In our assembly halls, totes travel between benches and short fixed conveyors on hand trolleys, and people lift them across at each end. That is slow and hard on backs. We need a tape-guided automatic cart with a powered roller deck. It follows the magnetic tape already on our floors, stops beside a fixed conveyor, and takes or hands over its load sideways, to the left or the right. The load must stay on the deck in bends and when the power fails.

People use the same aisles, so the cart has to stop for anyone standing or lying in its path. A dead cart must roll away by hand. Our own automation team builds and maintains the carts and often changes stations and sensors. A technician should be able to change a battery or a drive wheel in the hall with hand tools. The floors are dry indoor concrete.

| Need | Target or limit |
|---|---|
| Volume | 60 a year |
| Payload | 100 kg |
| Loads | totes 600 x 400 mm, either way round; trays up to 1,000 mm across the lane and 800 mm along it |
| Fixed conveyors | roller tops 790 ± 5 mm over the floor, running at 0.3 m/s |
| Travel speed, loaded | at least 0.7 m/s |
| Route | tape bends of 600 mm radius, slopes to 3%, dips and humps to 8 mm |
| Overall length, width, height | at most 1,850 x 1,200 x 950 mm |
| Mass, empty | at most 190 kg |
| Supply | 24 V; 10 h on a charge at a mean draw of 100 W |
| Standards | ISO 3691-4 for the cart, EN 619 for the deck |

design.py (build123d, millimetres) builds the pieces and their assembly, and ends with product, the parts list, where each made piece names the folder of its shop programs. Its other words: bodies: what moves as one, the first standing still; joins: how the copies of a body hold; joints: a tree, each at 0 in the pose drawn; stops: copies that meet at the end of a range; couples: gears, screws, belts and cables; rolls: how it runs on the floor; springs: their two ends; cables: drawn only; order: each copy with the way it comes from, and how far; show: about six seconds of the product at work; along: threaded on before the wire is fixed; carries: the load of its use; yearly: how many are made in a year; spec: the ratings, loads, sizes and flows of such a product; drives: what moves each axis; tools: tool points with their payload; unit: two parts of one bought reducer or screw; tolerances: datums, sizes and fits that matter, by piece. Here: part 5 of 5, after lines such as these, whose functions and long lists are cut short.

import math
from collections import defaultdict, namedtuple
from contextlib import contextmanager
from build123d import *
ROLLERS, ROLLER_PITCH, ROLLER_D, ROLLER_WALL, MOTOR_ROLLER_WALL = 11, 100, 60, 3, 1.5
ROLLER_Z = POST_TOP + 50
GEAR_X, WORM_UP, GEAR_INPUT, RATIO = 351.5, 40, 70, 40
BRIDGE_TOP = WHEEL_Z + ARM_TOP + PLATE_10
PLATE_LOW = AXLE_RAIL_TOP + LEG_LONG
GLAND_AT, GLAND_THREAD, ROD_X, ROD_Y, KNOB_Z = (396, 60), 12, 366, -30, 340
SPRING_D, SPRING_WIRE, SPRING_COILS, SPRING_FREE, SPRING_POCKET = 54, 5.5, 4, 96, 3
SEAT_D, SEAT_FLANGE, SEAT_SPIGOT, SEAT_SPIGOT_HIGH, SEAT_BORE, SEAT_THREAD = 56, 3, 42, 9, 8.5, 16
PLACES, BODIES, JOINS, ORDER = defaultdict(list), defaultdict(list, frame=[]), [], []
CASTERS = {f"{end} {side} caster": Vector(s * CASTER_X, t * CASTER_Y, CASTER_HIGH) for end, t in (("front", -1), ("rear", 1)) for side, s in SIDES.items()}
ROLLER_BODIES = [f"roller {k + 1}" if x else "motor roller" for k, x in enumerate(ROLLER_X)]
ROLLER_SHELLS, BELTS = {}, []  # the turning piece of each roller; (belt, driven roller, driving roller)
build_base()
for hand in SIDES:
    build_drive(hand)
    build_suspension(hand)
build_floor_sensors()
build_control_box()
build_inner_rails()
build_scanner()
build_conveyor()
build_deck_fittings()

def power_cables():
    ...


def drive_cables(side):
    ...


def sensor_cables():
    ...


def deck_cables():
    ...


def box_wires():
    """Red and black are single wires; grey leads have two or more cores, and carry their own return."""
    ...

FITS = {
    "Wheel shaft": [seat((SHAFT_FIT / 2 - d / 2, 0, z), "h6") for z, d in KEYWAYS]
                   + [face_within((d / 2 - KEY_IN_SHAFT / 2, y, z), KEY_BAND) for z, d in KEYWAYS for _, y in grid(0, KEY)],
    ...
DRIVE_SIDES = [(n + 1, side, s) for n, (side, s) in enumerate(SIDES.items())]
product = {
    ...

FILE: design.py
    "springs": [{"copy": f"Suspension spring-{n}", "from": [f"{side} fork", [s * ROD_X, ROD_Y, BRIDGE_TOP + SEAT_FLANGE]], "to": ["frame", [s * ROD_X, ROD_Y, PLATE_LOW + SPRING_POCKET]]}
                for n, side, s in DRIVE_SIDES],
    "couples": [
        *[{"follows": f"{side} rotor", "drive": f"{side} wheel", "ratio": RATIO, "between": [f"Worm-{n}", f"Worm wheel-{n}"], "unit": True} for n, side, _ in DRIVE_SIDES],
        *[{"follows": ROLLER_BODIES[k], "drive": ROLLER_BODIES[j], "between": [ROLLER_SHELLS[k], ROLLER_SHELLS[j]], "belt": belt} for belt, k, j in BELTS],
    ],
    "drives": [
        *[{"joint": f"{side} wheel", "by": [f"Motor stator-{n}", f"Motor rotor-{n}"], "rated": 18, "peak": 45, "speed": 450, "brake": True} for n, side, _ in DRIVE_SIDES],
        {"joint": "motor roller", "by": ["Motor roller core-1", "Motor roller shell-1"], "rated": 3, "peak": 7, "speed": 570, "brake": True},
    ],
    # The deck has no load stop. Away from a station the motor roller has no supply, and its spring brake holds all rollers with 130 N; a bend of 600 at 0.4 m/s asks 27.
    "tools": [{"on": "Motor roller core-1", "at": [0, 0, ROLLER_Z + ROLLER_D / 2], "payload_kg": 100}],
    "carries": [{"on": ["Motor roller shell-1"] + [f"Roller tube-{n}" for n in (1, 2, 6, 7)], "newtons": 1000}],
    # On the tape it runs only toward +y, behind its scanner. It backs only by the pendant, at 0.1 m/s, worked from the leading end or from beside the cart.
    "rolls": {"along": [0, 1, 0], "wheels": [[f"{side} wheel", f"Drive tyre-{n}"] for n, side, _ in DRIVE_SIDES]
              + [[name + " wheel", f"Caster wheel-{n + 1}"] for n, name in enumerate(CASTERS)]},
    # B+: 24 V from two 12 V 55 Ah lithium batteries in series; 60 A fuse on the plus terminal, 10 mm2 leads, 75 A connector, 40 A main fuse in the box, 6 mm2 links.
    # Logic fuses, always on B+: 20 A to the charging socket, 4 mm2; 5 A to the main switch and the DC converter.
    # Logic rail: from the converter, 24 V 2.5 A, to PLC, safety relay and its modules, deck I/O board, pendant, horn and all sensors.
    # Drive rail: B+ through the 80 A contactor to the drive fuses, a block of their own: each motor driver 25 A, 4 mm2 (11 A, 30 A peak); roller card 7.5 A (3 A, 8 A peak).
    # Wheel motor, Hall sensors and brake: their own driver, by the 10 mm lead; the brake's tail joins it at the motor's plug.
    # Encoders: speed monitor, by the 5 mm leads; it loops their signals through to the drivers, and gives the safety relay each wheel's speed and direction.
    # Motor roller and its brake: roller card, by the lead through its axle; the trunk brings the card its supply from the deck relay, and run and direction from the deck I/O board.
    # Both stop buttons (yellow leads), the scanner (black lead) and the charging plug's pilot: each on two inputs of its own at the safety relay.
    # Any of them gives the drivers 0.6 s to stop; then the relay opens their torque-off and safe brake inputs on two channels, and the wheel brakes close.
    # A stop button or the charging plug drops the contactor too, which closes the roller's brake; the reset button works only if its mirror contact has closed.
    # After a scanner stop the cart sounds its horn and goes on, 2 s after the field is clear. The relay passes the warning field to the PLC.
    # The safety relay picks the protective field from the measured speed (ISO 3691-4): 0.4 m to 0.15 m/s, 0.65 m to 0.45 m/s, 1 m to 0.85 m/s, turned into a bend by the wheels' difference.
    # More than 0.85 m/s, a stop that falls behind its ramp, or 10 mm of backing without the pendant takes the torque off and closes the brakes at once.
    # Pendant: its enabling switch is on two inputs of the safety relay, by socket and black lead. Held in its middle position it allows 0.12 m/s either way;
    # let go, squeezed through or unplugged, it stops the cart within 15 mm. The mode button only chooses between tape and pendant, and moves nothing.
    # Deck relay: the safety relay closes it only while the dock sensor (yellow lead, two inputs) reads a station's tag in the floor, both wheels stand, and their brakes are shut.
    # The wheels get their torque back only when its feedback contact shows it open.
    # Guide sensors, RFID reader, radio and horn: PLC, each by its own lead, tower and transceiver: deck I/O board, by splitter and trunk.
    "cables": power_cables() + drive_cables("left") + drive_cables("right") + sensor_cables() + deck_cables() + box_wires(),
    "order": ORDER,
    "show": [
        {"move": {"roll": 140, **{name: math.copysign(180, top.X) for name, top in CASTERS.items()}}, "seconds": 0.6},
        {"move": {"roll": 600}, "seconds": 1},
        {"light": True, "seconds": 0.3},
        {"move": {"motor roller": 1080}, "seconds": 2, "steady": True},
        {"move": {"roll": 1200}, "seconds": 1.8},
    ],
    "tolerances": {piece: {"general": "ISO 2768-mK", "features": features} for piece, features in FITS.items()},
    "spec": {"grams": 190000, "volts": 24, "watts": 100, "run_hours": 10},
}
